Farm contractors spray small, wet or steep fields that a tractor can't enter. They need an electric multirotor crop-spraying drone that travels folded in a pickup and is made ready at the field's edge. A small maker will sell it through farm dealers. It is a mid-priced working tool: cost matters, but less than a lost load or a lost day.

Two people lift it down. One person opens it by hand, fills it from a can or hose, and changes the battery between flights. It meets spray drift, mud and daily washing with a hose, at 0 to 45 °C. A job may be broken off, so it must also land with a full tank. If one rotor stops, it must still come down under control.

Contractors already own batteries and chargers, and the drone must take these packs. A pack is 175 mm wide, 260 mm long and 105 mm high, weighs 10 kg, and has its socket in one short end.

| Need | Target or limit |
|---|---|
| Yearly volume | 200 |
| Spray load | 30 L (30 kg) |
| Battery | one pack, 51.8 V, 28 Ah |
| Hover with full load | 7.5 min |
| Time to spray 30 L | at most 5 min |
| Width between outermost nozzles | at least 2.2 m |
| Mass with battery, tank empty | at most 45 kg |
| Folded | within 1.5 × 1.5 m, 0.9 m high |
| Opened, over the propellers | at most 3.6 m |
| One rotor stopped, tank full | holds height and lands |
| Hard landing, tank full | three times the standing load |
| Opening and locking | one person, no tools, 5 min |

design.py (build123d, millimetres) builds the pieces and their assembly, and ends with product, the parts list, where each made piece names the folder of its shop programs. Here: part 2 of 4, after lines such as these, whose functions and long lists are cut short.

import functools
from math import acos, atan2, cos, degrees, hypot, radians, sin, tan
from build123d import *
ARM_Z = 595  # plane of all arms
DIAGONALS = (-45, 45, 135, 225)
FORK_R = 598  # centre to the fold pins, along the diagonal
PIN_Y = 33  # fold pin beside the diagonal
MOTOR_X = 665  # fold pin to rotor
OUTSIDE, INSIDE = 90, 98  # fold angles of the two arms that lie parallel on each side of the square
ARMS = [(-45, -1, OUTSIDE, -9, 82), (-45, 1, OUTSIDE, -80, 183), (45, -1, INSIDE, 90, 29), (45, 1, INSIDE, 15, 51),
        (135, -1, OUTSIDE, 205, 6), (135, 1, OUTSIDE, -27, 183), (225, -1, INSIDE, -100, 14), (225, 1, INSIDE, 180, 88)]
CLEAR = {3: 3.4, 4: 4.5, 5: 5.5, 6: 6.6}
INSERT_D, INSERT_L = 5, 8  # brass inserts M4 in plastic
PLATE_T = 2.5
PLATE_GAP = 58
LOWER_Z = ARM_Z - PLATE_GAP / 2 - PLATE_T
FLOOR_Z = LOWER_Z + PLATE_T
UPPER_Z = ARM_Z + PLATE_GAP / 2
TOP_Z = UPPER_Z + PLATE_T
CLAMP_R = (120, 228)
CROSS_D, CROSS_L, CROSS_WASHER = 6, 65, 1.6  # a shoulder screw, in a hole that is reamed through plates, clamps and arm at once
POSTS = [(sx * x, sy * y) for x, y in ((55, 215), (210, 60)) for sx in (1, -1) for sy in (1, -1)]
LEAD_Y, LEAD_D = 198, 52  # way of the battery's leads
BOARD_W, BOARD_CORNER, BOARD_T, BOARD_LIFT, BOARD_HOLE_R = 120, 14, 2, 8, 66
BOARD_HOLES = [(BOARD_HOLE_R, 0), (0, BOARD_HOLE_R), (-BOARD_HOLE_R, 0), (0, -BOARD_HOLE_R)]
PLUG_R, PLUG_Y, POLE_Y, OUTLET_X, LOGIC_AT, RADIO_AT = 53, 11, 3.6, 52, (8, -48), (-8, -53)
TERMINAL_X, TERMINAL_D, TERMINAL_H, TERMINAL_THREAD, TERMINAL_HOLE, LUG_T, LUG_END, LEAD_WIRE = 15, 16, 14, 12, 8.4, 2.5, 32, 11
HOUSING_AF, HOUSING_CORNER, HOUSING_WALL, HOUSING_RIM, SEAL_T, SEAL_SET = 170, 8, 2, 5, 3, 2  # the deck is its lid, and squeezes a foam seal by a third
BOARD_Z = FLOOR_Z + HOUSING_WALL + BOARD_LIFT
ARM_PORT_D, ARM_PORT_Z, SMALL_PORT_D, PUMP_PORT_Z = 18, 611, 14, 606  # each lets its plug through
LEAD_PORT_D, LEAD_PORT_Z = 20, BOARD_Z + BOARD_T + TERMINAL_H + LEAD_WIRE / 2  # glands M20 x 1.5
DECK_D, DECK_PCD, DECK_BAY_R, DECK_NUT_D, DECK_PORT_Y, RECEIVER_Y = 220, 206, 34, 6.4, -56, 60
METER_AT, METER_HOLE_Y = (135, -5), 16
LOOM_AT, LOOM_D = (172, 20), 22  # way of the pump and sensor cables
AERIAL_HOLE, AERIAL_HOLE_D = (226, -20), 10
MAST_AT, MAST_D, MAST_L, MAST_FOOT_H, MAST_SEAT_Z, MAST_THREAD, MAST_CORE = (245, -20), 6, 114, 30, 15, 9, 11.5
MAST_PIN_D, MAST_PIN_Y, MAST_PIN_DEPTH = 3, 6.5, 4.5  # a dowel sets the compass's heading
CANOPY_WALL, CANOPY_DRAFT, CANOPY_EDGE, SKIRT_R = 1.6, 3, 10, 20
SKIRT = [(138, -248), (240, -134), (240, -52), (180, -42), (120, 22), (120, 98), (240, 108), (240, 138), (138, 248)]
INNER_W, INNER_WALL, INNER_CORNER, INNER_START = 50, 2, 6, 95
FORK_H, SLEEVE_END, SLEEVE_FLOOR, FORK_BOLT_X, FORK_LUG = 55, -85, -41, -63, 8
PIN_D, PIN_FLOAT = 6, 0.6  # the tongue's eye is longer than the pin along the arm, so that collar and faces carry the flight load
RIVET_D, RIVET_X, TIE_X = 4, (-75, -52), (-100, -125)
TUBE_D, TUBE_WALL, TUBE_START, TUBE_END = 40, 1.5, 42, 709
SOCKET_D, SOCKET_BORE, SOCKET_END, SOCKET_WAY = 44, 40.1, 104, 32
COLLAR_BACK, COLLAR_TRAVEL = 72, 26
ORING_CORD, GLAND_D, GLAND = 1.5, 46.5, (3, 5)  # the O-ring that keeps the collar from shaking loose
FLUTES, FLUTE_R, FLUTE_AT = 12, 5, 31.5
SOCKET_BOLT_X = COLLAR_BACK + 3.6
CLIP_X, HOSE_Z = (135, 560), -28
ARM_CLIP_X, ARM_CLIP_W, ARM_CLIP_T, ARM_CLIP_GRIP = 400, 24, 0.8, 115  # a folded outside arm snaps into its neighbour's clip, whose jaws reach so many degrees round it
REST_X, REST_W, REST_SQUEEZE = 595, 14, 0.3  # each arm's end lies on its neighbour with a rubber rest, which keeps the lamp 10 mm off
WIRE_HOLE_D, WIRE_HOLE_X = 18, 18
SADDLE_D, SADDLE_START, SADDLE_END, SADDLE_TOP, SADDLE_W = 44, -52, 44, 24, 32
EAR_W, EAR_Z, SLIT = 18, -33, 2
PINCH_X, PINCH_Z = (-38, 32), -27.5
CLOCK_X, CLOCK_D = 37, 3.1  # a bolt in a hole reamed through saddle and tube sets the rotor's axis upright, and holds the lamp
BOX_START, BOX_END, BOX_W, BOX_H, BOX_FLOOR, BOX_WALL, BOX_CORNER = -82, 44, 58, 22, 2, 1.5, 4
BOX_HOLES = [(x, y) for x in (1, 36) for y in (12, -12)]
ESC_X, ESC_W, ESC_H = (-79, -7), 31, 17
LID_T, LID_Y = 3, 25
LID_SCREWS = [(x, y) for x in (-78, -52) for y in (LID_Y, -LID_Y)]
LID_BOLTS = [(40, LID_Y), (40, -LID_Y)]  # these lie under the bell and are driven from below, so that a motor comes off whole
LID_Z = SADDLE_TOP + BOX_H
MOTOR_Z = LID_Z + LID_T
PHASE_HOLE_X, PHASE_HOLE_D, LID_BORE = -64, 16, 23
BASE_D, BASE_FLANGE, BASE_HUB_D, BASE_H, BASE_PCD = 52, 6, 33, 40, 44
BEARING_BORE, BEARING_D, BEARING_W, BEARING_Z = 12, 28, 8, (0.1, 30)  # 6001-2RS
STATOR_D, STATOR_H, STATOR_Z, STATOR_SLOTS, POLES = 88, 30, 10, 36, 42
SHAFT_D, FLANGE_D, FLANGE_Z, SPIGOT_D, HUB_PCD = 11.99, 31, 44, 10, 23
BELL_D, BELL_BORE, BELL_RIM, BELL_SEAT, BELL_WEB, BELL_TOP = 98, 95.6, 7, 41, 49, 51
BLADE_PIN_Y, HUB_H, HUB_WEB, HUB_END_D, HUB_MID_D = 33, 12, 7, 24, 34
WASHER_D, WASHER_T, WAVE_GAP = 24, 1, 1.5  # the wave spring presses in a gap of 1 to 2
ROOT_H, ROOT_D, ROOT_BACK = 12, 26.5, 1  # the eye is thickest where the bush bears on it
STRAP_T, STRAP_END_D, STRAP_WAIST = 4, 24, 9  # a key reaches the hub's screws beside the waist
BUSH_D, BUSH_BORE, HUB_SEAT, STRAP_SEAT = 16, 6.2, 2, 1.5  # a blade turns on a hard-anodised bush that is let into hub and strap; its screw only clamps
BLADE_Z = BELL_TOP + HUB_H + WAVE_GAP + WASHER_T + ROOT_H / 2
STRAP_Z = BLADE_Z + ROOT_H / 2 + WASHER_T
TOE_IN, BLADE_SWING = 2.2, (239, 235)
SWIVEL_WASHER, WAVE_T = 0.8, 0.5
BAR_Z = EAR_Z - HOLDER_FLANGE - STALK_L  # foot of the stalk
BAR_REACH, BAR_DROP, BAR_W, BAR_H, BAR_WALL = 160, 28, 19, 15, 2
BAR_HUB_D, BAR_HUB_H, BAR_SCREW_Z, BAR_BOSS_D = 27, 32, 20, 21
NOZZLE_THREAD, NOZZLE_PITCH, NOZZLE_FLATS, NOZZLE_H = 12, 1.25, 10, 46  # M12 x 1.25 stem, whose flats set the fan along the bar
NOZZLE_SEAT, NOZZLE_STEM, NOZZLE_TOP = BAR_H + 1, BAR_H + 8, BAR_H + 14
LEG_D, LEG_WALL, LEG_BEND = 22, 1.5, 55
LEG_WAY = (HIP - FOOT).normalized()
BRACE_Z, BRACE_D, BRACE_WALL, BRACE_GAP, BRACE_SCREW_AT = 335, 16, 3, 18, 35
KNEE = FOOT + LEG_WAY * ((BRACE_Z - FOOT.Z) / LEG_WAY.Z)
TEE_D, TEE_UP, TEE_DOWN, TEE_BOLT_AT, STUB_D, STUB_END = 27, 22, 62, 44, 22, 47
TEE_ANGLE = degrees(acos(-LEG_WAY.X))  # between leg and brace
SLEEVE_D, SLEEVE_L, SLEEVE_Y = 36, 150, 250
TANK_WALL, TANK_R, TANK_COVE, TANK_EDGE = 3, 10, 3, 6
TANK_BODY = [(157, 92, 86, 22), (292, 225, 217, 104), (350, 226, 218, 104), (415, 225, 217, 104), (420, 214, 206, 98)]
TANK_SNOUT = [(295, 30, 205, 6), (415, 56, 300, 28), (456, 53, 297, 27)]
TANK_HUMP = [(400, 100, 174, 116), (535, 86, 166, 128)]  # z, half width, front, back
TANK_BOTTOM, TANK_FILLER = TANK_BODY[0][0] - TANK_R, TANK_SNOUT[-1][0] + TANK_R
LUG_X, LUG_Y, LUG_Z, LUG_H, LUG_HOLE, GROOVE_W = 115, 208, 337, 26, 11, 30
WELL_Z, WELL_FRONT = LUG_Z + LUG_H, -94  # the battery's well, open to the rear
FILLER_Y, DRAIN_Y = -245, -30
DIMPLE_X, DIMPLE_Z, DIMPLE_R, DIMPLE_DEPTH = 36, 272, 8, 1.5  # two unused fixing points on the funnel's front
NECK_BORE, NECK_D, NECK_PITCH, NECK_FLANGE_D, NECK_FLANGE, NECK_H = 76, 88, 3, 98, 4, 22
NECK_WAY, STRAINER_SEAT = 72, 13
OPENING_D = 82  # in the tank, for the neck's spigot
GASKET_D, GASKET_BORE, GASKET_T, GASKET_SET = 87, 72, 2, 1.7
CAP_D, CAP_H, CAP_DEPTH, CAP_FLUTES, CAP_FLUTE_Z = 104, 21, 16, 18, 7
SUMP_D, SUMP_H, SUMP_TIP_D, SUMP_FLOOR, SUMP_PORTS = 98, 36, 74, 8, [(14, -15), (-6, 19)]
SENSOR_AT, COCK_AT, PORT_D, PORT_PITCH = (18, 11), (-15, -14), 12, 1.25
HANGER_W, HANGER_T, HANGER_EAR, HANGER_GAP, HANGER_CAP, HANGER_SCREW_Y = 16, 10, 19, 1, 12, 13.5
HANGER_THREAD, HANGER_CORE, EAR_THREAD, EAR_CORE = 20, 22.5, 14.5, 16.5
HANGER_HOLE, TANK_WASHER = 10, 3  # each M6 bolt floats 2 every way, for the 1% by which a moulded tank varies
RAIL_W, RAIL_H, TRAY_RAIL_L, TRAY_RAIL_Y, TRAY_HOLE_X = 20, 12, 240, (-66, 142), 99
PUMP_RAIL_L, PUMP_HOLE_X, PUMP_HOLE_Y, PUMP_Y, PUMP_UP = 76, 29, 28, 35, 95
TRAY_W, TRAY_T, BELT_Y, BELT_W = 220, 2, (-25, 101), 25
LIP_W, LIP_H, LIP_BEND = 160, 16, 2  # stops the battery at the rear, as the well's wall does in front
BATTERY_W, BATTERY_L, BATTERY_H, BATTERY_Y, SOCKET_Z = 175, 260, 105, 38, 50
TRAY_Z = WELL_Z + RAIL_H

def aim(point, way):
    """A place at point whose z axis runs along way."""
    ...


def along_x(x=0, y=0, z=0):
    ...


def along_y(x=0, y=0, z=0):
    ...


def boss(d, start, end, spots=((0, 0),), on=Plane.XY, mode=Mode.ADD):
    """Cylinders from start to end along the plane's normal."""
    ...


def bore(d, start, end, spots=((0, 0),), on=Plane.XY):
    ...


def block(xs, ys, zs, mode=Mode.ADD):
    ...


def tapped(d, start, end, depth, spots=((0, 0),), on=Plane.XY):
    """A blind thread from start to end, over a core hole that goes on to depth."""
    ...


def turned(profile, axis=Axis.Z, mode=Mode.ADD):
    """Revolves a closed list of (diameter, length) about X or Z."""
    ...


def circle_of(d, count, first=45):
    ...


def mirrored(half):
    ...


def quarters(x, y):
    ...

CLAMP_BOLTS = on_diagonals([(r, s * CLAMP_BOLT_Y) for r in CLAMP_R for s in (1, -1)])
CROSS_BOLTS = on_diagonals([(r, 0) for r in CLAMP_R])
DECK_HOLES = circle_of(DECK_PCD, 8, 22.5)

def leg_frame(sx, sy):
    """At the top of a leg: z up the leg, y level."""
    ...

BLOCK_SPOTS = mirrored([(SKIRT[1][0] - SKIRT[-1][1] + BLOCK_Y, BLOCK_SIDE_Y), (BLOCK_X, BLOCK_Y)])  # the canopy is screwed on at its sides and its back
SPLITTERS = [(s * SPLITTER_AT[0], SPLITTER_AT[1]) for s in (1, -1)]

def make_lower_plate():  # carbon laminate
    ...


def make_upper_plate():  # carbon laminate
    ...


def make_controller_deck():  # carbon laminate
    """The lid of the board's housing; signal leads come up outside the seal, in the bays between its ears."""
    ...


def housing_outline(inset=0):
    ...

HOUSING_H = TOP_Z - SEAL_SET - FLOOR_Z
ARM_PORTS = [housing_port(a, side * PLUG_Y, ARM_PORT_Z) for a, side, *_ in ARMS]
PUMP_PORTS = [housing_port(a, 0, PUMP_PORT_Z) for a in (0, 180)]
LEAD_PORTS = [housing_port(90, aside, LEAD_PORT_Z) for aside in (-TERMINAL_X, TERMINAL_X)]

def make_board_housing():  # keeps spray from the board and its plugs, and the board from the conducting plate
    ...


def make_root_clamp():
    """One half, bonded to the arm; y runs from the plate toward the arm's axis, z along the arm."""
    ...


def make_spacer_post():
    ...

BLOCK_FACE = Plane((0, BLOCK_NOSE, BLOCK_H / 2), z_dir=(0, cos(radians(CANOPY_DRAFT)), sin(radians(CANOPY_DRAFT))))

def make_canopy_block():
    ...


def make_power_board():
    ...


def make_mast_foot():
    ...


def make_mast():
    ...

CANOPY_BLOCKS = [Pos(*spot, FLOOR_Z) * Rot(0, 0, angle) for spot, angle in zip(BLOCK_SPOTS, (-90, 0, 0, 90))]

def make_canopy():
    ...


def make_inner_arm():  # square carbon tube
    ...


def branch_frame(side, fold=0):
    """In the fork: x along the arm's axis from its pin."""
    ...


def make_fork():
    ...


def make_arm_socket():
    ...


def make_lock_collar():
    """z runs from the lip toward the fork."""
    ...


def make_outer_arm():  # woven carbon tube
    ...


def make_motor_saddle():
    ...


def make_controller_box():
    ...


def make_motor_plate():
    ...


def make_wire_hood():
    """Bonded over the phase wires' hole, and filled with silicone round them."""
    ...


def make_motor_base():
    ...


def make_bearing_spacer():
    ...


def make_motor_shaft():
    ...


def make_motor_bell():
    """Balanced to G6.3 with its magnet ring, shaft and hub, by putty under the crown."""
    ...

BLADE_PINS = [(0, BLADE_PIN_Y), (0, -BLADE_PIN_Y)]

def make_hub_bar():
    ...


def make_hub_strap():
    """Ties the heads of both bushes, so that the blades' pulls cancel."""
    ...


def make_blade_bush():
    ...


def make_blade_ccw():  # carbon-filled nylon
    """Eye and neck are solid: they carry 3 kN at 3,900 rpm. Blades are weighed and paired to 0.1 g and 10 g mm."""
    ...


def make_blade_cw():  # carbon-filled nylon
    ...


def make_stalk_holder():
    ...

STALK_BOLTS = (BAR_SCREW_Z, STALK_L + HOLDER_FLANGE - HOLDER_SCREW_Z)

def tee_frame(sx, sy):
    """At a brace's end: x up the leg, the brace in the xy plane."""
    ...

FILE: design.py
def make_tee_stub():
    """x runs along the brace from the leg's axis, which lies in the xz plane."""
    with BuildPart() as stub:
        boss(STUB_D, 0, STUB_END, on=along_x())
        bore(BRACE_D + 0.1, 0, STUB_END, on=along_x())
        bore(TEE_D, -TEE_D, TEE_D, on=Plane(Rot(0, 90 - TEE_ANGLE, 0)))
        bore(CLEAR[4], -STUB_D, STUB_D, on=along_y(BRACE_SCREW_AT))
    return stub.part


BRACE_L, BRACE_HOLE_X = 2 * (KNEE.X - BRACE_GAP), KNEE.X - BRACE_SCREW_AT
BRACE_ENDS = Plane((0, 0, 0), x_dir=(1, 0, 0), z_dir=(0, LEG_WAY.Z, -LEG_WAY.Y))  # the bolts of the tees stand square to the legs


def make_cross_brace():  # carbon tube
    """Bonded and bolted in its tees: the tank's weight twists each end with 10 N m."""
    with BuildPart() as brace:
        boss(BRACE_D, -BRACE_L / 2, BRACE_L / 2, on=along_x())
        bore(BRACE_D - 2 * BRACE_WALL, -BRACE_L / 2, BRACE_L / 2, on=along_x())
        bore(CLEAR[4], -BRACE_D, BRACE_D, mirrored([(BRACE_HOLE_X, 0)]), BRACE_ENDS)
        bore(CLEAR[4], -BRACE_D, BRACE_D, mirrored([(LUG_X, 0)]), Plane.XZ)
    return brace.part


def make_skid_sleeve():
    with BuildPart() as sleeve:
        boss(SLEEVE_D, 0, SLEEVE_L)
        bore(LEG_D, 0, SLEEVE_L)
    return sleeve.part


HANGER_REACH, HANGER_TOP = KNEE.Y - LUG_Y, LUG_Z - TANK_WASHER - BRACE_Z
HANGER_SCREWS = [(HANGER_SCREW_Y, 0), (-HANGER_SCREW_Y, 0)]


def hanger_outline():
    """x runs from the brace to the tank, y up."""
    face, under, tip = HANGER_GAP / 2, HANGER_TOP - HANGER_T, HANGER_REACH + HANGER_HOLE
    with BuildSketch(mode=Mode.PRIVATE) as outline:
        Polygon((face, -HANGER_EAR), (18, -HANGER_EAR), (26, under), (tip, under), (tip, HANGER_TOP), (48, HANGER_TOP), (26, 8), (18, HANGER_EAR), (face, HANGER_EAR), align=None)
        fillet(outline.vertices().filter_by(lambda v: 1 < v.X < HANGER_REACH), 5)
        Circle(BRACE_D / 2, mode=Mode.SUBTRACT)
    return outline.sketch


def make_tank_hanger():
    """Clamped on the brace by its cap, and pinned by a screw through it. With the caps off, the hangers swing down and the tank drops out."""
    with BuildPart() as hanger:
        extrude(hanger_outline(), amount=HANGER_W / 2, both=True)
        bore(HANGER_HOLE, -HANGER_EAR, HANGER_EAR, on=along_y(HANGER_REACH))
        tapped(4, 0, HANGER_THREAD, HANGER_CORE, on=along_x())
        tapped(5, 0, EAR_THREAD, EAR_CORE, HANGER_SCREWS, along_x())
    return hanger.part


def make_hanger_cap():
    with BuildPart() as cap:
        with BuildSketch():
            with Locations((-HANGER_CAP, 0)):
                Rectangle(HANGER_CAP - HANGER_GAP / 2, 2 * HANGER_EAR, align=(Align.MIN, Align.CENTER))
            Circle(BRACE_D / 2, mode=Mode.SUBTRACT)
        extrude(amount=HANGER_W / 2, both=True)
        bore(CLEAR[4], -HANGER_CAP, 0, on=along_x())
        bore(CLEAR[5], -HANGER_CAP, 0, HANGER_SCREWS, along_x())
    return cap.part


# ---- Tank
def rounded_hull(points, r):
    with BuildPart() as hull:
        ConvexPolyhedron(points)
        offset(amount=r)
    return hull.part


def creases(part):
    """The edges at which two faces meet at an angle."""
    normals = {}
    for face in part.faces():
        for edge in face.edges():
            normals.setdefault(edge, []).append(face.normal_at(edge @ 0.5))
    return [edge for edge, pair in normals.items() if pair[0].get_angle(pair[-1]) > 8]


def tank_pocket(x, front, back, width, z, way, wall):
    with BuildPart() as pocket:
        with BuildSketch(Plane.XY.offset(z - way * wall)):
            with Locations((x, (front + back) / 2)):
                if width > GROOVE_W:
                    RectangleRounded(width + 2 * wall, back - front + 2 * wall, GROOVE_W / 2 + wall)
                else:
                    SlotOverall(abs(back - front) + 2 * wall, width + 2 * wall, rotation=90)
        extrude(amount=way * 110, taper=-1.5)
        fillet(pocket.faces().sort_by(Axis.Z)[0 if way > 0 else -1].edges(), 4 + wall)
    return pocket.part


def tank_pockets(wall=0):
    """Under the four lugs and over the front two; over the rear two lies the battery's well."""
    def groove(x, y, z, way):
        return tank_pocket(x, y * (1 - GROOVE_W / 2 / LUG_Y), y * 1.3, GROOVE_W, z, way, wall)

    return [*[groove(x, y, LUG_Z, -1) for x, y in quarters(LUG_X, LUG_Y)], *[groove(x, -LUG_Y, WELL_Z, 1) for x in (LUG_X, -LUG_X)],
            tank_pocket(0, WELL_FRONT, 1.3 * LUG_Y, 2 * LUG_X + GROOVE_W, WELL_Z, 1, wall)]


FRONT_SLOPE = atan2(TANK_BODY[1][0] - TANK_BODY[0][0], TANK_BODY[1][2] - TANK_BODY[0][2])
FUNNEL_FRONT = Pos(0, -TANK_BODY[0][2] - (DIMPLE_Z - TANK_BODY[0][0]) / tan(FRONT_SLOPE), DIMPLE_Z) * Rot(180 - degrees(FRONT_SLOPE), 0, 0)


@functools.cache
def tank_body(wall=0):
    """The tank as a solid, less a wall."""
    hulls = [[(*p, z) for z, x, y, c in TANK_BODY for p in quarters(x - 0.8 * c, y) + quarters(x, y - c)],
             [(*p, z) for z, x, y, c in TANK_SNOUT for p in mirrored([(x, -150), (x, c - y), (x - 0.8 * c, -y)])],
             [(*p, z) for z, x, front, back in TANK_HUMP for p in mirrored([(x, -front), (x, -back)])]]
    with BuildPart() as body:
        for points in hulls:
            add(rounded_hull(points, TANK_R - wall))
        fillet(creases(body.part), TANK_COVE + wall)
        add(tank_pockets(wall), mode=Mode.SUBTRACT)
        fillet(creases(body.part), TANK_EDGE - wall)
        bore(LUG_HOLE + 2 * wall, LUG_Z - 5, LUG_Z + LUG_H + 5, quarters(LUG_X, LUG_Y))
        fillet(creases(body.part), 2 if wall else 1)
        with Locations(*[FUNNEL_FRONT * Pos(x, 0, TANK_R + DIMPLE_R - DIMPLE_DEPTH) for x in (DIMPLE_X, -DIMPLE_X)]):
            Sphere(DIMPLE_R + wall, rotation=(90, 0, 0), mode=Mode.SUBTRACT)
    return body.part


def make_tank():
    with BuildPart() as tank:
        add(tank_body())
        add(tank_body(TANK_WALL), mode=Mode.SUBTRACT)
        bore(OPENING_D, TANK_FILLER - 6, TANK_FILLER, [(0, FILLER_Y)])
        bore(OPENING_D, TANK_BOTTOM, TANK_BOTTOM + 6, [(0, DRAIN_Y)])
    return tank.part


NECK_OUTSIDE = [(NECK_D - 4, NECK_H), (NECK_D, NECK_H - 2), (NECK_D, NECK_FLANGE + 5), (NECK_D - 4, NECK_FLANGE + 5), (NECK_D - 4, NECK_FLANGE), (NECK_FLANGE_D, NECK_FLANGE), (NECK_FLANGE_D, 0)]
NECK_SPIGOT = [(OPENING_D - 1.4, -TANK_WALL), (OPENING_D - 0.4, 0.5 - TANK_WALL), (OPENING_D - 0.4, 0)]


def make_tank_neck():
    with BuildPart() as neck:
        turned([*NECK_OUTSIDE, *NECK_SPIGOT[::-1], (NECK_WAY, -TANK_WALL), (NECK_WAY, STRAINER_SEAT), (NECK_BORE, STRAINER_SEAT), (NECK_BORE, NECK_H)])
    return neck.part


def make_neck_gasket():
    with BuildPart() as gasket:
        boss(GASKET_D, 0, GASKET_T)
        bore(GASKET_BORE, 0, GASKET_T)
    return gasket.part


CAP_RELIEF = 5
CAP_INSIDE = [(NECK_D, 0), (NECK_D, CAP_DEPTH - CAP_RELIEF), (NECK_D + 0.6, CAP_DEPTH - CAP_RELIEF), (NECK_D + 0.6, CAP_DEPTH)]
CAP_OUTSIDE = [(CAP_D - 2, 0), (CAP_D, 1), (CAP_D, CAP_H - 2), (CAP_D - 4, CAP_H)]
VENT_D, VENT_HOLES = 3, circle_of(15, 4)  # under the valve's umbrella
VALVE_D, VALVE_STEM, VALVE_BORE, VALVE_BILL = 22, 8, 5.5, 10


def make_filler_cap():
    with BuildPart() as cap:
        turned([*CAP_OUTSIDE, (0, CAP_H), (0, CAP_DEPTH), *CAP_INSIDE[::-1]])
        bore(VALVE_STEM, CAP_DEPTH, CAP_H)
        bore(VENT_D, CAP_DEPTH, CAP_H, VENT_HOLES)
        bore(2 * FLUTE_R, CAP_FLUTE_Z, CAP_H, circle_of(CAP_D + FLUTE_R, CAP_FLUTES, 0))
    return cap.part


SUMP_OUTSIDE = [(SUMP_D - 2, 0), (SUMP_D, 1), (SUMP_D, CAP_DEPTH + 3), (SUMP_TIP_D, SUMP_H)]
SUMP_WELL = [(NECK_BORE - 4, CAP_DEPTH), (NECK_BORE - 12, SUMP_H - SUMP_FLOOR)]


def make_sump():
    with BuildPart() as sump:
        turned([*SUMP_OUTSIDE, (0, SUMP_H), (0, SUMP_H - SUMP_FLOOR), *SUMP_WELL[::-1], *CAP_INSIDE[::-1]])
        bore(PORT_D, 0, SUMP_H, [*SUMP_PORTS, SENSOR_AT, COCK_AT])
    return sump.part


def rail(length, hole_x):
    with BuildPart() as bar:
        block((-length / 2, length / 2), (-RAIL_W / 2, RAIL_W / 2), (0, RAIL_H))
        bore(INSERT_D, 0, RAIL_H, [(hole_x, 0), (-hole_x, 0)])
    return bar.part


def make_tray_rail():
    return rail(TRAY_RAIL_L, TRAY_HOLE_X)


def make_pump_rail():
    return rail(PUMP_RAIL_L, PUMP_HOLE_X)


TRAY_HOLES = [(x, y) for y in TRAY_RAIL_Y for x in (TRAY_HOLE_X, -TRAY_HOLE_X)]
TRAY_END = BATTERY_Y + BATTERY_L / 2


def tray_floor():
    with BuildSketch(mode=Mode.PRIVATE) as floor:
        with Locations((0, BATTERY_Y)):
            RectangleRounded(TRAY_W, BATTERY_L, 10)
            with GridLocations(82, 26, 2, 9):
                SlotOverall(68, 18, mode=Mode.SUBTRACT)
        with Locations(*[(s * (BATTERY_W / 2 + 1), y) for y in BELT_Y for s in (1, -1)]):
            SlotOverall(BELT_W + 6, 4, rotation=90, mode=Mode.SUBTRACT)
        with Locations(*TRAY_HOLES):
            Circle(CLEAR[4] / 2, mode=Mode.SUBTRACT)
    return floor.sketch


def make_battery_tray():
    outer = LIP_BEND + TRAY_T
    with BuildPart() as tray:
        extrude(tray_floor(), amount=TRAY_T)
        with BuildSketch(along_x(0, TRAY_END, outer)):
            Circle(outer)
            Circle(LIP_BEND, mode=Mode.SUBTRACT)
            Rectangle(outer, outer, align=(Align.MIN, Align.MAX), mode=Mode.INTERSECT)
            with Locations((LIP_BEND, 0)):
                Rectangle(TRAY_T, LIP_H - LIP_BEND, align=(Align.MIN, Align.MIN))
        extrude(amount=LIP_W / 2, both=True)
    return tray.part


# ---- Standard parts
def hex_socket(af, top, depth):
    with BuildSketch(Plane.XY.offset(top), mode=Mode.PRIVATE) as key:
        RegularPolygon(af / 2, 6, major_radius=False)
    extrude(key.sketch, amount=-depth, mode=Mode.SUBTRACT)


def make_cap_screw(d, length):  # ISO 4762
    head = {3: 5.5, 4: 7, 5: 8.5, 6: 10, 8: 13}[d]
    with BuildPart() as screw:
        turned([(0, -length), (d, -length), (d, 0), (head, 0), (head, 0.9 * d), (0.9 * head, d), (0, d)])
        hex_socket({3: 2.5, 4: 3, 5: 4, 6: 5, 8: 6}[d], d, 0.55 * d)
    return screw.part


def make_button_screw(d, length):  # ISO 7380
    head, high = {3: 5.7, 4: 7.6, 5: 9.5, 6: 10.5}[d], 0.55 * d
    with BuildPart() as screw:
        turned([(0, -length), (d, -length), (d, 0), (head, 0), (head, 0.15 * high), (0.85 * head, 0.55 * high), (0.5 * head, high), (0, high)])
        hex_socket({3: 2, 4: 2.5, 5: 3, 6: 4}[d], high, 0.6 * high)
    return screw.part


def make_shoulder_screw(d, length, thread, thread_l):  # ISO 7379
    with BuildPart() as screw:
        turned([(0, -length - thread_l), (thread, -length - thread_l), (thread, -length), (d - 0.02, -length), (d - 0.02, 0), (1.6 * d, 0), (1.6 * d, 0.6 * d), (1.45 * d, 0.7 * d), (0, 0.7 * d)])
        hex_socket(d / 2, 0.7 * d, 0.4 * d)
    return screw.part


def make_blind_rivet(grip):  # ISO 15983, as set
    with BuildPart() as rivet:
        turned([(2, -grip - 3), (RIVET_D, -grip - 3), (1.4 * RIVET_D, -grip - 1.5), (1.4 * RIVET_D, -grip), (RIVET_D, -grip), (RIVET_D, 0), (2 * RIVET_D, 0), (1.8 * RIVET_D, 0.8), (2, 1.3)])
    return rivet.part


def make_deck_nut():  # broaching nut M4; its knurled shank is pressed into the laminate from below
    with BuildPart() as nut:
        turned([(4, -2), (8.7, -2), (8.7, 0), (DECK_NUT_D + 0.09, 0), (DECK_NUT_D + 0.09, 1.5), (4, 1.5)])
    return nut.part


def make_plain_nut(d, af, high):
    with BuildPart() as nut:
        with BuildSketch():
            RegularPolygon(af / 2, 6, major_radius=False, rotation=30)
        extrude(amount=high)
        bore(d, 0, high)
    return nut.part


def make_dowel(d, length):  # ISO 2338
    with BuildPart() as dowel:
        boss(d, 0, length)
        chamfer(dowel.edges().filter_by(GeomType.CIRCLE), 0.3)
    return dowel.part


def make_insert():
    with BuildPart() as insert:
        boss(INSERT_D, -INSERT_L, 0)
        bore(4, -INSERT_L, 0)
    return insert.part


def make_lock_nut(d):  # ISO 10511
    af, hexagon, high = {3: (5.5, 2.4, 4), 4: (7, 3.2, 5), 5: (8, 4.7, 6.2), 6: (10, 5.2, 7)}[d]
    with BuildPart() as nut:
        with BuildSketch():
            RegularPolygon(af / 2, 6, major_radius=False)
        extrude(amount=hexagon)
        boss(af - 0.5, hexagon, high)
        bore(d, 0, high)
    return nut.part


def make_ring(inside, outside, high):
    """A washer, or one ring of a bearing."""
    with BuildPart() as ring:
        boss(outside, 0, high)
        bore(inside, 0, high)
    return ring.part


def make_o_ring(inside, cord):
    with BuildPart() as ring:
        Torus((inside + cord) / 2, cord / 2)
    return ring.part


def make_grommet(hole):  # pushed into a plate's hole
    with BuildPart() as grommet:
        turned([(hole - 5, -2), (hole - 1, -2), (hole + 1.6, 0), (hole, 0), (hole, PLATE_T), (hole + 4, PLATE_T), (hole + 4, PLATE_T + 1.5), (hole - 5, PLATE_T + 1.5)])
    return grommet.part


def make_sealing_grommet(hole, wall, lead, spots=((0, 0),)):  # slit to take its leads
    with BuildPart() as grommet:
        turned([(0, -2), (hole - 1, -2), (hole + 1.6, 0), (hole, 0), (hole, wall), (hole + 3, wall), (hole + 3, wall + 1.5), (0, wall + 1.5)])
        bore(lead, -2, wall + 1.5, spots)
    return grommet.part


GLAND_THREAD, GLAND_L = 9, 22


def make_lead_gland():  # M20 x 1.5
    with BuildPart() as gland:
        add(make_plain_nut(LEAD_WIRE, 24, 5))
        turned([(0, -GLAND_THREAD), (LEAD_PORT_D, -GLAND_THREAD), (LEAD_PORT_D, 5), (23, 5), (23, GLAND_L - 5), (16, GLAND_L), (0, GLAND_L)])
        bore(LEAD_WIRE, -GLAND_THREAD, GLAND_L)
    return gland.part


def make_housing_seal():
    with BuildPart() as seal:
        extrude(housing_outline(), amount=SEAL_T)
        extrude(housing_outline(HOUSING_RIM), amount=SEAL_T, mode=Mode.SUBTRACT)
    return seal.part


def make_power_terminal():  # its spigot is soldered into the board, and a spanner holds its flats while the screw is tightened
    with BuildPart() as terminal:
        boss(TERMINAL_D, 0, TERMINAL_H)
        boss(TERMINAL_HOLE - 0.1, -BOARD_T, 0)
        for side in (1, -1):
            block((side * 7, side * TERMINAL_D), (-TERMINAL_D, TERMINAL_D), (4, TERMINAL_H), Mode.SUBTRACT)
        bore(8, TERMINAL_H - TERMINAL_THREAD, TERMINAL_H)
    return terminal.part


def make_cable_lug():
    with BuildPart() as lug:
        boss(16, 0, LUG_T)
        block((-5, 5), (0, 16), (0, LUG_T))
        boss(LEAD_WIRE, 14, LUG_END, [(LEAD_WIRE / 2 + 0.1, 0)], along_y())
        bore(8.4, 0, LUG_T)
    return lug.part


def make_vent_valve():
    """The duckbill lets air in as the pumps draw; the umbrella lets warm air out, and holds against slosh. Both are drawn shut."""
    lips = CAP_DEPTH - VALVE_BILL
    with BuildPart() as valve:
        turned([(0, lips), (VALVE_STEM, lips), (VALVE_STEM, CAP_DEPTH - 2), (VALVE_STEM + 1, CAP_DEPTH), (VALVE_STEM, CAP_DEPTH), (VALVE_STEM, CAP_H), (0, CAP_H)])
        for side in (1, -1):
            split(bisect_by=Plane((side * 0.5, 0, lips), z_dir=(side * 2, 0, -1)), keep=Keep.BOTTOM)
        turned([(0, CAP_H), (VALVE_D, CAP_H), (VALVE_D, CAP_H + 0.5), (VALVE_STEM, CAP_H + 2), (0, CAP_H + 2)])
        bore(VALVE_BORE, CAP_DEPTH - 3, CAP_H + 2)
    return valve.part


def make_standoff():
    with BuildPart() as standoff:
        with BuildSketch():
            RegularPolygon(2.75, 6, major_radius=False)
        extrude(amount=BOARD_LIFT)
        bore(3, 0, BOARD_LIFT)
    return standoff.part


# ---- Bought units
def make_stator():
    with BuildPart() as stator:
        with BuildSketch(Plane.XY.offset(STATOR_Z)):
            Circle(STATOR_D / 2)
            with PolarLocations(STATOR_D / 2, STATOR_SLOTS):
                Rectangle(4, 1.8, mode=Mode.SUBTRACT)
            Circle(BASE_HUB_D / 2 + 0.02, mode=Mode.SUBTRACT)
            with PolarLocations(23.5, 6):
                Circle(4.5, mode=Mode.SUBTRACT)
        extrude(amount=STATOR_H)
        top, low = STATOR_Z + STATOR_H, STATOR_Z
        turned([(62, low - 3), (80, low - 3), (82, low), (82, top), (80, top + 3), (62, top + 3), (60, top), (60, low)])  # windings
    return stator.part


def make_magnet_ring():
    with BuildPart() as ring:
        with BuildSketch(Plane.XY.offset(STATOR_Z - 1)):
            Circle(BELL_BORE / 2 - 0.02)
            Circle(STATOR_D / 2 + 0.5, mode=Mode.SUBTRACT)
            with PolarLocations(STATOR_D / 2 + 1, POLES):
                Rectangle(3, 1, mode=Mode.SUBTRACT)
        extrude(amount=BELL_SEAT - STATOR_Z + 1)
    return ring.part


def make_speed_controller():  # potted, with flying leads; bonded to the box's floor with heat-conducting glue
    with BuildPart() as esc:
        block(ESC_X, (-ESC_W / 2, ESC_W / 2), (0, ESC_H))
        fillet(esc.edges().filter_by(Axis.Z), 2)
    return esc.part


LAMP_D, LAMP_SPIGOT = TUBE_D - 2 * TUBE_WALL - 0.1, 12


def make_position_lamp():
    with BuildPart() as lamp:
        turned([(0, -LAMP_SPIGOT), (LAMP_D, -LAMP_SPIGOT), (LAMP_D, 0), (45, 0), (45, 4), (42, 10), (35, 15), (22, 18), (0, 19)])
        with Locations((0, 0, 12)), PolarLocations(22, 12):
            Box(8, 2.5, 18, mode=Mode.SUBTRACT)  # between the ribs of the lens
        bore(CLEAR[3], -LAMP_D, LAMP_D, on=along_x(z=CLOCK_X - SADDLE_END))
    return lamp.part


def make_arm_clip():
    """A band round its own tube, and two flared jaws that spring 5 mm apart to pass over the tube beside it, with 33 N: that is 20 N at the motor."""
    jaw = TUBE_D / 2 - 0.15 + ARM_CLIP_T / 2
    with BuildPart() as clip:
        with BuildSketch(along_x(), mode=Mode.PRIVATE) as jaws:
            with BuildLine():
                arc = CenterArc((ARM_GAP, 0), jaw, 180 - ARM_CLIP_GRIP, 2 * ARM_CLIP_GRIP)
                JernArc(arc @ 0, -(arc % 0), 5, 70)
                JernArc(arc @ 1, arc % 1, 5, -70)
            trace(line_width=ARM_CLIP_T)
        with BuildSketch(along_x()):
            with Locations((ARM_GAP / 2, 7), (ARM_GAP / 2, -7)):
                Rectangle(ARM_GAP, ARM_CLIP_T)
            Circle(TUBE_D / 2 + ARM_CLIP_T)
            Circle(TUBE_D / 2, mode=Mode.SUBTRACT)
            with Locations((ARM_GAP, 0)):
                Circle(jaw, mode=Mode.SUBTRACT)
            add(jaws.sketch_local)
        extrude(amount=ARM_CLIP_W / 2, both=True)
    return clip.part


def make_arm_rest():
    """Hollowed to both tubes, and bonded to its own."""
    with BuildPart() as rest:
        block((-REST_W / 2, REST_W / 2), (0, ARM_GAP), (-REST_W / 2, REST_W / 2))
        bore(TUBE_D, -REST_W, REST_W, [(0, 0), (ARM_GAP + REST_SQUEEZE, 0)], along_x())
    return rest.part


def make_cable_tie():
    """Round an inner arm and the hose under it."""
    half, under = INNER_W / 2, -FORK_H / 2 - Y_T / 2 - 5.5
    with BuildPart() as tie:
        with BuildSketch(along_x(), mode=Mode.PRIVATE) as inside:
            Polygon((half, half), (-half, half), (-half, -half), (0, under), (half, -half), align=None)
            fillet(inside.vertices(), INNER_CORNER)
        with BuildSketch(along_x()):
            offset(inside.sketch_local, 1.2)
            add(inside.sketch_local, mode=Mode.SUBTRACT)
        extrude(amount=2.4, both=True)
    return tie.part


def make_hose_clip():
    with BuildPart() as clip:
        boss(TUBE_D + 3, -4, 4, on=along_x())
        boss(14, -4, 4, [(0, HOSE_Z)], along_x())
        bore(TUBE_D, -4, 4, on=along_x())
        bore(9, -4, 4, [(0, HOSE_Z)], along_x())
    return clip.part


BUSH_LEADS = ((4.5, (0, 5)), (4.5, (0, -5)), (3, (0, 0)), (1.6, (5, 1.5)), (1.6, (5, -1.5)))  # supply, signal and lamp


def make_cable_bush():  # seals the box from the arm's tube
    with BuildPart() as bush:
        turned([(0, -8), (WIRE_HOLE_D + 0.7, -8), (WIRE_HOLE_D + 0.7, 0), (WIRE_HOLE_D + 3, 0), (WIRE_HOLE_D + 3, 1), (0, 1)])
        for d, spot in BUSH_LEADS:
            bore(d, -8, 1, [spot])
    return bush.part


Y_INLET, Y_OUTLET, Y_SPREAD, Y_T = -28, 10, 9, 14


def make_y_union():
    """Push-fit, for 8 mm hose; it is screwed down through its middle."""
    with BuildPart() as union:
        block((-12, 5), (-Y_SPREAD, Y_SPREAD), (0, Y_T))
        boss(Y_T - 0.4, Y_INLET, -10, [(0, Y_T / 2)], along_x())
        boss(Y_T - 0.4, -14, Y_OUTLET, [(Y_SPREAD, Y_T / 2), (-Y_SPREAD, Y_T / 2)], along_x())
        bore(CLEAR[4], 0, Y_T)
    return union.part


T_RUN_X, T_RUN, T_BRANCH, T_LUG, COUPLER_STEM, COUPLER_L = -11, 20, -33, 7, 10, 30


def make_hose_tee():
    """Push-fit, for 8 mm hose; it is screwed down by a lug."""
    with BuildPart() as tee:
        boss(10, 0, T_LUG)
        block((T_RUN_X, 0), (-4, 4), (2, T_LUG))
        boss(Y_T - 1, -T_RUN, T_RUN, [(Y_T / 2, T_RUN_X)], along_y())
        boss(Y_T - 2, T_BRANCH, T_RUN_X, [(0, Y_T / 2)], along_x())
        bore(CLEAR[4], 0, T_LUG)
        bore(8, T_BRANCH, T_BRANCH + COUPLER_STEM, [(0, Y_T / 2)], along_x())
    return tee.part

def make_hose_coupler():
    """Its stem is pushed into the stalk's tee; it swivels as the bar is turned."""
    with BuildPart() as coupler:
        turned([(5, -COUPLER_STEM), (8, -COUPLER_STEM), (8, 0), (13, 0), (13, 9), (11, 11), (11, 17), (13, 19), (13, COUPLER_L - 3), (11, COUPLER_L - 3), (11, COUPLER_L), (5, COUPLER_L)])
    return coupler.part


def make_nozzle_body():
    """With drip valve; the hose enters the stem from above."""
    with BuildPart() as nozzle:
        turned([(0, NOZZLE_TOP), (NOZZLE_FLATS - 0.2, NOZZLE_TOP), (NOZZLE_FLATS - 0.2, NOZZLE_STEM), (NOZZLE_THREAD, NOZZLE_STEM), (NOZZLE_THREAD, 0), (19, 0), (19, -5), (15, -6), (15, -34),
                (18, -34), (18, -NOZZLE_H), (0, -NOZZLE_H)])
        for side in (1, -1):
            block((side * NOZZLE_FLATS / 2, side * NOZZLE_THREAD), (-NOZZLE_THREAD, NOZZLE_THREAD), (0, NOZZLE_STEM), Mode.SUBTRACT)
        for d, start, end in ((21, -8, 10), (29, 10, 20), (21, 20, 25), (10, 25, 28)):
            boss(d, start, end, [(0, -20)], along_x())
        bore(6, -NOZZLE_H, NOZZLE_TOP)
    return nozzle.part


def make_nozzle_cap():
    with BuildPart() as cap:
        turned([(18, 10), (25, 10), (27, 8), (27, -2), (22, -5), (10, -5), (8, -9), (1, -9), (1, 0), (18, 0)])
        block((-3, 3), (12, 18.5), (-3, 8))
        block((-3, 3), (-18.5, -12), (-3, 8))
    return cap.part


def make_outlet_elbow():  # M12 stud, swivelling push-fit for 12 mm hose
    with BuildPart() as elbow:
        turned([(0, -SUMP_FLOOR), (12, -SUMP_FLOOR), (12, 0), (17, 0), (17, 3), (15, 3), (15, 16), (10, 20), (0, 20)])
        boss(16, 0, 22, [(0, 12)], along_x())
        bore(8, -SUMP_FLOOR, 14)
        bore(8.5, 0, 22, [(0, 12)], along_x())
    return elbow.part


def make_level_switch():
    with BuildPart() as switch:
        turned([(0, -SUMP_FLOOR - 8), (9, -SUMP_FLOOR - 3), (12, -SUMP_FLOOR), (12, 0), (17, 0), (17, 4), (0, 4)])
    return switch.part


def make_drain_cock():
    with BuildPart() as cock:
        turned([(0, -SUMP_FLOOR), (12, -SUMP_FLOOR), (12, 0), (17, 0), (17, 3), (16, 3), (16, 20), (13, 22), (0, 22)])
        boss(10, 0, 26, [(0, 13)], along_x())
        boss(6, -13, 0, [(13, 0)], along_y())
        block((-3, 18), (-15, -12), (9, 17))  # lever
        bore(7, -SUMP_FLOOR, 6)
        bore(7, 8, 26, [(0, 13)], along_x())
    return cock.part


def make_strainer():
    with BuildPart() as strainer:
        rim = NECK_H + GASKET_SET - GASKET_T  # it lies between the neck's shoulder and the gasket
        turned([(0, 0), (NECK_WAY - 4, 0), (NECK_WAY - 4, STRAINER_SEAT), (NECK_BORE - 0.6, STRAINER_SEAT), (NECK_BORE - 0.6, rim), (NECK_WAY - 6, rim), (NECK_WAY - 6, 1), (0, 1)])
        bore(6, 0, 1, [(0, 0), *circle_of(22, 6), *circle_of(46, 12)])
    return strainer.part


PUMP_AXIS_Z, PUMP_PORT_X = 25, 13


def make_pump():
    with BuildPart() as pump:
        block((-PUMP_RAIL_L / 2, PUMP_RAIL_L / 2), (-PUMP_HOLE_Y - 8, PUMP_HOLE_Y + 8), (0, 3))
        block((-22, 22), (-48, -14), (3, 47))  # diaphragm head
        boss(44, -14, 30, [(PUMP_AXIS_Z, 0)], along_y())
        block((-12, 12), (-14, 30), (3, 10))
        boss(16, -62, -48, [(PUMP_AXIS_Z, PUMP_PORT_X), (PUMP_AXIS_Z, -PUMP_PORT_X)], along_y())
        bore(8.1, 10, 30, [(PUMP_AXIS_Z, 0)], along_y())
        bore(CLEAR[4], 0, 3, quarters(PUMP_HOLE_X, PUMP_HOLE_Y))
    return pump.part


def make_pump_rotor():
    with BuildPart() as rotor:
        boss(40, 30.1, 56, [(PUMP_AXIS_Z, 0)], along_y())
        boss(8, 10.1, 30.1, [(PUMP_AXIS_Z, 0)], along_y())
    return rotor.part


def make_flow_meter():
    with BuildPart() as meter:
        block((-14, 14), (-22, 22), (-26, 0))
        boss(13, -36, 36, [(-7, 0)], along_y())
        bore(4, -9, 0, [(0, METER_HOLE_Y), (0, -METER_HOLE_Y)])
    return meter.part


SOCKET_DEPTH, BATTERY_PLUG_L, BATTERY_POLE_X = 16, 40, 13
BATTERY_SOCKET = Plane((0, BATTERY_L / 2, SOCKET_Z), x_dir=(-1, 0, 0), z_dir=(0, 1, 0))


def plug_key():
    """Two cut corners let the battery's plug in one way only."""
    with BuildSketch(mode=Mode.PRIVATE) as key:
        Rectangle(48, 18)
        chamfer(key.vertices().group_by(Axis.Y)[-1], 6)
    return key.sketch


def make_battery():
    with BuildPart() as battery:
        block((-BATTERY_W / 2, BATTERY_W / 2), (-BATTERY_L / 2, BATTERY_L / 2), (0, BATTERY_H))
        fillet(battery.edges().filter_by(Axis.Z), 8)
        extrude(BATTERY_SOCKET * plug_key(), amount=-SOCKET_DEPTH, mode=Mode.SUBTRACT)
        with BuildSketch(Plane.XY.offset(BATTERY_H - 20)), Locations((0, BATTERY_L / 2)):  # handle
            RectangleRounded(124, 76, 16)
            RectangleRounded(104, 56, 6, mode=Mode.SUBTRACT)
        extrude(amount=14)
    return battery.part


def make_battery_plug():
    with BuildPart() as plug:
        with BuildSketch():
            RectangleRounded(56, 26, 6)
        extrude(amount=BATTERY_PLUG_L)
        extrude(plug_key(), amount=-SOCKET_DEPTH)
        for side in (1, -1):
            block((side * 28, side * 31), (-6, 6), (6, 26))  # the latches are squeezed to pull it
    return plug.part


def make_battery_strap():
    with BuildPart() as strap:
        with BuildSketch(Plane.XZ):
            with Locations((0, (BATTERY_H - TRAY_T) / 2)):
                RectangleRounded(BATTERY_W + 3, BATTERY_H + TRAY_T + 3, 1.5)
                Rectangle(BATTERY_W, BATTERY_H + TRAY_T, mode=Mode.SUBTRACT)
        extrude(amount=BELT_W / 2, both=True)
    return strap.part


PLUG_H = 24


def make_arm_plug():  # XT60, upright and mated
    with BuildPart() as plug:
        with BuildSketch() as outline:
            Rectangle(8.2, 15.6)
            chamfer(outline.vertices().group_by(Axis.Y)[0], 2.6)  # key
        extrude(amount=PLUG_H)
    return plug.part


def make_module(width, length, high, corner=3):
    """A closed electronic unit, a connector or a pad."""
    with BuildPart() as module:
        with BuildSketch():
            RectangleRounded(width, length, corner)
        extrude(amount=high)
    return module.part


def make_flight_controller():
    with BuildPart() as controller:
        add(make_module(54, 74, 18))
        with GridLocations(54, 12, 2, 6), Locations((0, 0, 8)):
            Box(8, 9, 5)  # keyed plugs
    return controller.part


def make_antenna():
    with BuildPart() as antenna:
        turned([(MAST_D + 0.1, -12), (11, -12), (12, 0), (50, 0), (58, 3), (60, 7), (56, 11), (40, 14), (0, 15), (0, 0), (MAST_D + 0.1, 0)])
    return antenna.part


def make_camera():
    with BuildPart() as camera:
        add(make_module(24, 22, 14))
        boss(14, 14, 23)
        bore(10, 22, 23)
    return camera.part


# ---- Where things stand
FORKS = [Rot(0, 0, a) * Pos(FORK_R, 0, ARM_Z) for a in DIAGONALS]
SIDES = [arm[1] for arm in ARMS]
NOSES = [FORKS[k // 2] * branch_frame(side) for k, side in enumerate(SIDES)]
TUBES = [FORKS[k // 2] * branch_frame(side, fold) for k, (_, side, fold, _, _) in enumerate(ARMS)]
ARM_GAP = (TUBES[1].inverse() * TUBES[2]).position.Y  # between two folded tubes
FACING = [tube * Rot(0 if (side > 0) == (fold == OUTSIDE) else 180, 0, 0) for tube, (_, side, fold, _, _) in zip(TUBES, ARMS)]  # y toward the tube beside it
ARM_CLIPS = [tube * Pos(ARM_CLIP_X, 0) for tube, arm in zip(FACING, ARMS) if arm[2] == INSIDE]
PINS = [FORKS[k // 2] * Pos(0, side * PIN_Y) for k, side in enumerate(SIDES)]
UNITS = [tube * Pos(MOTOR_X, 0) for tube in TUBES]
MOTORS = [unit * Pos(0, 0, MOTOR_Z) for unit in UNITS]
ROTORS = [Pos(motor.position) * Rot(0, 0, arm[3]) for motor, arm in zip(MOTORS, ARMS)]
BLADES = [rotor * Pos(0, s * BLADE_PIN_Y, BLADE_Z) * Rot(0, 0, -s * TOE_IN) for rotor, side in zip(ROTORS, SIDES) for s in (side, -side)]
BARS = [unit * Pos(0, 0, BAR_Z) * Rot(0, 0, arm[4]) for unit, arm in zip(UNITS, ARMS)]
SWIVELS = [bar * along_y(z=STALK_BOLTS[1]).location for bar in BARS]
NOZZLES = [bar * Rot(0, 0, a) * Pos(BAR_REACH, 0, -BAR_WALL - BAR_DROP) for bar in BARS for a in (0, 180)]
FLIP = Rot(180, 0, 0)
BAR_SEAT = BAR_HUB_D / 2 - 0.3  # of the bolt through the drafted hub
STALK_TEES = [bar * Location(Plane((0, BAR_SEAT, BAR_SCREW_Z), x_dir=(0, 0, -1), z_dir=(0, 1, 0))) for bar in BARS]
COUPLERS = [tee * aim((T_BRANCH, 0, Y_T / 2), (-1, 0, 0)) for tee in STALK_TEES]
FORK_YS = [fork * Pos(FORK_BOLT_X, 0, -FORK_H / 2) * FLIP for fork in FORKS]
PLATE_TEES = [Pos(x, y, LOWER_Z) * Rot(0, 0, 180 * (x < 0)) * FLIP for x, y in SPLITTERS]
LEGS = [leg_frame(*s) for s in quarters(1, 1)]
TEES = [tee_frame(*s) for s in quarters(1, 1)]
STUBS = [tee * Rot(0, 0, TEE_ANGLE) * Rot(90, 0, 0) for tee in TEES]
BRACES = [Rot(0, 0, a) * Pos(0, KNEE.Y, BRACE_Z) for a in (180, 0)]
HANGERS = [Location(Plane((x, y, BRACE_Z), x_dir=(0, -y, 0), z_dir=(-y, 0, 0))) for x, y in quarters(LUG_X, KNEE.Y)]
FILLER, DRAIN = Pos(0, FILLER_Y, TANK_FILLER), Pos(0, DRAIN_Y, TANK_BOTTOM) * FLIP
CAP_LIFT = Pos(0, 0, NECK_H + GASKET_SET - CAP_DEPTH)
SUMP_PLUGS = [DRAIN * CAP_LIFT * Pos(x, y, SUMP_H) * Rot(0, 0, angle) for (x, y), angle in zip([*SUMP_PORTS, SENSOR_AT, COCK_AT], (-75, 150, 0, -90))]
FUNNEL = degrees(atan2(TANK_BODY[1][0] - TANK_BODY[0][0], TANK_BODY[1][1] - TANK_BODY[0][1]))
PUMP_SEATS = [Pos(s * TANK_BODY[0][1], PUMP_Y, TANK_BODY[0][0]) * Rot(0, s * (180 - FUNNEL), 0) * Pos(-s * PUMP_UP, 0, TANK_R) for s in (1, -1)]
PUMPS = [seat * Pos(0, 0, RAIL_H) for seat in PUMP_SEATS]
HOUSING, BOARD = Pos(0, 0, FLOOR_Z), Pos(0, 0, BOARD_Z)
TERMINALS = [BOARD * Pos(x, 0, BOARD_T) for x in (TERMINAL_X, -TERMINAL_X)]
ARM_PLUGS = [BOARD * Rot(0, 0, a) * Pos(PLUG_R, side * PLUG_Y, BOARD_T) for a, side, *_ in ARMS]
DECK = Pos(0, 0, TOP_Z + PLATE_T)
MAST = Pos(*MAST_AT, TOP_Z)
BATTERY = Pos(0, BATTERY_Y, TRAY_Z + TRAY_T)
BATTERY_PLUG = BATTERY * BATTERY_SOCKET.location
CAMERA = Pos(0, SKIRT[0][1], LOWER_Z) * Rot(90 - CANOPY_DRAFT, 0, 0) * Pos(0, 40, 0)


def copies(shape, places):
    """One shape at many places."""
    return [Solid(shape.solid().wrapped.Moved(place.wrapped)) for place in places]


def each(frames, *places):
    return [frame * place for frame in frames for place in places]


def level(spots, z, down=False):
    """Places at one height; a screw there points down, or up if its head is underneath."""
    return [Pos(x, y, z) * (FLIP if down else Pos()) for x, y in spots]


if __name__ == "__main__":
    m3x8, (m4x10, m4x16, m4x30, m4x35) = make_button_screw(3, 8), (make_button_screw(4, length) for length in (10, 16, 30, 35))
    m4_nut, m4_wave, tank_washer = make_lock_nut(4), make_ring(4.3, 9, WAVE_T), make_ring(6.4, 17, TANK_WASHER)
    assembly = Compound(children=[
        # Centre frame
        Pos(0, 0, LOWER_Z) * make_lower_plate(),  # Lower plate-1
        Pos(0, 0, UPPER_Z) * make_upper_plate(),  # Upper plate-1
        *copies(make_root_clamp(), [Rot(0, 0, a) * Location(Plane((r, 0, ARM_Z - s * PLATE_GAP / 2), x_dir=(0, s, 0), z_dir=(1, 0, 0))) for s in (1, -1) for a in DIAGONALS for r in CLAMP_R]),  # Root clamp
        *copies(make_cap_screw(4, 70), level(CLAMP_BOLTS, TOP_Z)),  # Clamp bolt
        *copies(m4_nut, level(CLAMP_BOLTS, LOWER_Z, True)),  # Clamp nut
        *copies(make_ring(6.4, 12, CROSS_WASHER), level(CROSS_BOLTS, TOP_Z) + level(CROSS_BOLTS, LOWER_Z, True)),  # Cross washer
        *copies(make_shoulder_screw(CROSS_D, CROSS_L, 5, 9.5), level(CROSS_BOLTS, TOP_Z + CROSS_WASHER)),  # Cross bolt
        *copies(make_lock_nut(5), level(CROSS_BOLTS, LOWER_Z - CROSS_WASHER, True)),  # Cross nut
        Pos(0, LEAD_Y, LOWER_Z) * make_grommet(LEAD_D),  # Lead grommet-1
        *copies(make_grommet(LOOM_D), level(mirrored([LOOM_AT]), LOWER_Z)),  # Loom grommet
        Pos(*AERIAL_HOLE, UPPER_Z) * make_grommet(AERIAL_HOLE_D),  # Aerial grommet-1
        *copies(make_spacer_post(), level(POSTS, FLOOR_Z)),  # Spacer post
        *copies(m4x10, level(POSTS, LOWER_Z, True) + level(POSTS, TOP_Z)),  # Post screw
        *copies(make_canopy_block(), CANOPY_BLOCKS),  # Canopy block
        *copies(m4x10, level(BLOCK_SPOTS, LOWER_Z, True)),  # Block screw
        make_canopy(),  # Canopy-1
        *copies(m4_wave, each(CANOPY_BLOCKS, BLOCK_FACE.location * Pos(0, 0, CANOPY_WALL))),  # Canopy spring washer
        *copies(m4x10, each(CANOPY_BLOCKS, BLOCK_FACE.location * Pos(0, 0, CANOPY_WALL + WAVE_T))),  # Canopy screw
        # Electronics
        HOUSING * make_board_housing(),  # Board housing-1
        HOUSING * Pos(0, 0, HOUSING_H) * make_housing_seal(),  # Housing seal-1
        *copies(make_sealing_grommet(ARM_PORT_D, HOUSING_WALL, 4.5, mirrored([(POLE_Y, 0)])), each([HOUSING], *ARM_PORTS)),  # Arm grommet
        *copies(make_sealing_grommet(SMALL_PORT_D, HOUSING_WALL, 5), each([HOUSING], *PUMP_PORTS)),  # Pump grommet
        *copies(make_lead_gland(), [HOUSING * port * Pos(0, 0, HOUSING_WALL) for port in LEAD_PORTS]),  # Lead gland
        *copies(make_plain_nut(LEAD_PORT_D, 26, 5), [HOUSING * port * FLIP for port in LEAD_PORTS]),  # Gland nut
        BOARD * make_power_board(),  # Power board-1
        *copies(make_standoff(), level(BOARD_HOLES, FLOOR_Z + HOUSING_WALL)),  # Board standoff
        *copies(m3x8, level(BOARD_HOLES, LOWER_Z, True)),  # Housing screw
        *copies(make_button_screw(3, 6), level(BOARD_HOLES, BOARD_Z + BOARD_T)),  # Board screw
        *copies(make_power_terminal(), TERMINALS),  # Power terminal
        *copies(make_cable_lug(), each(TERMINALS, Pos(0, 0, TERMINAL_H))),  # Cable lug
        *copies(make_ring(8.4, 16, WAVE_T), each(TERMINALS, Pos(0, 0, TERMINAL_H + LUG_T))),  # Terminal spring washer
        *copies(make_cap_screw(8, 12), each(TERMINALS, Pos(0, 0, TERMINAL_H + LUG_T + WAVE_T))),  # Terminal screw
        *copies(make_arm_plug(), ARM_PLUGS),  # Arm plug
        Pos(0, 0, TOP_Z) * make_controller_deck(),  # Controller deck-1
        *copies(make_button_screw(4, 8), level(DECK_HOLES, TOP_Z + PLATE_T)),  # Deck screw
        *copies(make_deck_nut(), level(DECK_HOLES, UPPER_Z)),  # Deck nut
        Pos(0, DECK_PORT_Y, TOP_Z) * make_sealing_grommet(SMALL_PORT_D, PLATE_T, 3, mirrored([(2.5, 0)])),  # Deck grommet-1
        DECK * make_module(50, 70, 4),  # Damping pad-1
        DECK * Pos(0, 0, 4) * make_flight_controller(),  # Flight controller-1
        DECK * Pos(0, RECEIVER_Y, 0) * make_module(48, 34, 13),  # Receiver-1
        MAST * make_mast_foot(),  # Mast foot-1
        MAST * Pos(0, MAST_PIN_Y, -PLATE_T) * make_dowel(MAST_PIN_D, 6),  # Mast dowel-1
        Pos(*MAST_AT, UPPER_Z) * FLIP * m4x10,  # Mast screw-1
        MAST * Pos(0, 0, MAST_SEAT_Z) * make_mast(),  # Mast-1
        MAST * Pos(0, 0, MAST_SEAT_Z + MAST_L) * make_antenna(),  # Antenna-1
        CAMERA * make_camera(),  # Camera-1
        # Inner arms and folds
        *copies(make_inner_arm(), each(FORKS, Pos(-FORK_R, 0))),  # Inner arm
        *copies(make_fork(), FORKS),  # Fork
        *copies(make_blind_rivet((FORK_H - INNER_W) / 2 + INNER_WALL), each(FORKS, *[aim((x, s * FORK_H / 2, 0), (0, s, 0)) for s in (1, -1) for x in RIVET_X])),  # Fork rivet
        *copies(make_cable_tie(), each(FORKS, *[Pos(x, 0) for x in TIE_X])),  # Cable tie
        *copies(make_cap_screw(4, 75), each(FORKS, Pos(FORK_BOLT_X, 0, FORK_H / 2))),  # Fork bolt
        *copies(m4_nut, each(FORK_YS, Pos(0, 0, Y_T))),  # Fork nut
        *copies(make_shoulder_screw(PIN_D, FORK_H, 5, 9.5), each(PINS, Pos(0, 0, FORK_H / 2))),  # Fold pin
        *copies(make_lock_nut(5), each(PINS, Pos(0, 0, -FORK_H / 2) * FLIP)),  # Fold nut
        *copies(make_arm_socket(), [tube * Rot(90 - 90 * side, 0, 0) for tube, side in zip(TUBES, SIDES)]),  # Arm socket
        *copies(make_lock_collar(), each(TUBES, Pos(COLLAR_BACK, 0) * Rot(0, -90, 0))),  # Lock collar
        *copies(make_o_ring(SOCKET_D, ORING_CORD), each(TUBES, along_x(COLLAR_BACK - sum(GLAND) / 2).location)),  # Collar ring
        *copies(make_cap_screw(4, 50), each(TUBES, Pos(SOCKET_BOLT_X, 0, SOCKET_D / 2))),  # Socket bolt
        *copies(m4_nut, each(TUBES, Pos(SOCKET_BOLT_X, 0, -SOCKET_D / 2) * FLIP * Rot(0, 0, 30))),  # Socket nut
        *copies(make_outer_arm(), TUBES),  # Outer arm
        *copies(make_hose_clip(), each(TUBES, *[Pos(x, 0) for x in CLIP_X])),  # Hose clip
        *copies(make_arm_clip(), ARM_CLIPS),  # Arm clip
        *copies(make_arm_rest(), each(FACING, Pos(REST_X, 0))),  # Arm rest
        *copies(make_position_lamp(), each(TUBES, along_x(TUBE_END).location)),  # Position lamp
        # Power units
        *copies(make_motor_saddle(), UNITS),  # Motor saddle
        *copies(m4x16, each(UNITS, *[aim((x, -EAR_W / 2, PINCH_Z), (0, -1, 0)) for x in PINCH_X])),  # Pinch screw
        *copies(make_cap_screw(3, 50), each(UNITS, aim((CLOCK_X, -SADDLE_D / 2, 0), (0, -1, 0)))),  # Saddle bolt
        *copies(make_lock_nut(3), each(UNITS, aim((CLOCK_X, SADDLE_D / 2, 0), (0, 1, 0)))),  # Saddle nut
        *copies(make_controller_box(), each(UNITS, Pos(0, 0, SADDLE_TOP))),  # Controller box
        *copies(make_button_screw(4, 8), each(UNITS, *level(BOX_HOLES, SADDLE_TOP + BOX_FLOOR))),  # Box screw, thread lock
        *copies(make_cable_bush(), each(UNITS, Pos(WIRE_HOLE_X, 0, SADDLE_TOP + BOX_FLOOR))),  # Cable bush
        *copies(make_speed_controller(), each(UNITS, Pos(0, 0, SADDLE_TOP + BOX_FLOOR))),  # Speed controller
        *copies(make_motor_plate(), each(UNITS, Pos(0, 0, LID_Z))),  # Motor plate
        *copies(m3x8, each(MOTORS, *level(LID_SCREWS, 0))),  # Lid screw
        *copies(make_button_screw(3, 30), each(UNITS, *level(LID_BOLTS, SADDLE_TOP, True))),  # Lid bolt
        *copies(make_lock_nut(3), each(MOTORS, *level(LID_BOLTS, 0))),  # Lid nut
        *copies(make_wire_hood(), each(MOTORS, Pos(PHASE_HOLE_X, 0))),  # Wire hood
        *copies(make_motor_base(), MOTORS),  # Motor base
        *copies(m4x10, each(MOTORS, *level(circle_of(BASE_PCD, 4), -LID_T, True))),  # Motor screw, thread lock
        *copies(make_stator(), MOTORS),  # Motor stator
        *copies(make_ring(17.3, BEARING_D, BEARING_W), each(MOTORS, *[Pos(0, 0, z) for z in BEARING_Z])),  # Bearing outer ring
        *copies(make_ring(BEARING_BORE, 17.1, BEARING_W), each(MOTORS, *[Pos(0, 0, z) for z in BEARING_Z])),  # Bearing inner ring
        *copies(make_bearing_spacer(), each(MOTORS, Pos(0, 0, BEARING_Z[0] + BEARING_W))),  # Bearing spacer
        *copies(make_motor_shaft(), ROTORS),  # Motor shaft
        *copies(make_ring(5.3, 15, 1.2), each(ROTORS, Pos(0, 0, BEARING_Z[0]) * FLIP)),  # Shaft washer
        *copies(make_button_screw(5, 10), each(ROTORS, Pos(0, 0, BEARING_Z[0] - 1.2) * FLIP)),  # Shaft screw, thread lock
        *copies(make_motor_bell(), ROTORS),  # Motor bell
        *copies(make_magnet_ring(), ROTORS),  # Motor rotor
        # Propellers
        *copies(make_hub_bar(), each(ROTORS, Pos(0, 0, BELL_TOP))),  # Hub bar
        *copies(make_cap_screw(4, 14), each(ROTORS, *level(circle_of(HUB_PCD, 4), BELL_TOP + HUB_WEB))),  # Hub screw, thread lock
        *copies(make_blade_cw(), [blade for k, blade in enumerate(BLADES) if SIDES[k // 2] < 0]),  # Propeller blade CW
        *copies(make_blade_ccw(), [blade for k, blade in enumerate(BLADES) if SIDES[k // 2] > 0]),  # Propeller blade CCW
        *copies(make_blade_bush(), each(ROTORS, *level(BLADE_PINS, BELL_TOP + HUB_H - HUB_SEAT))),  # Blade bush
        *copies(make_ring(BUSH_D + 1, WASHER_D - 1, WAVE_GAP), each(ROTORS, *level(BLADE_PINS, BELL_TOP + HUB_H))),  # Blade spring washer
        *copies(make_ring(BUSH_D + 0.2, WASHER_D, WASHER_T), each(BLADES, Pos(0, 0, -ROOT_H / 2 - WASHER_T), Pos(0, 0, ROOT_H / 2))),  # Friction washer
        *copies(make_hub_strap(), each(ROTORS, Pos(0, 0, STRAP_Z))),  # Hub strap
        *copies(make_button_screw(6, 30), each(ROTORS, *level(BLADE_PINS, STRAP_Z + STRAP_T))),  # Blade screw, thread lock
        # Spray stalks
        *copies(make_stalk_holder(), each(UNITS, Pos(0, 0, EAR_Z))),  # Stalk holder
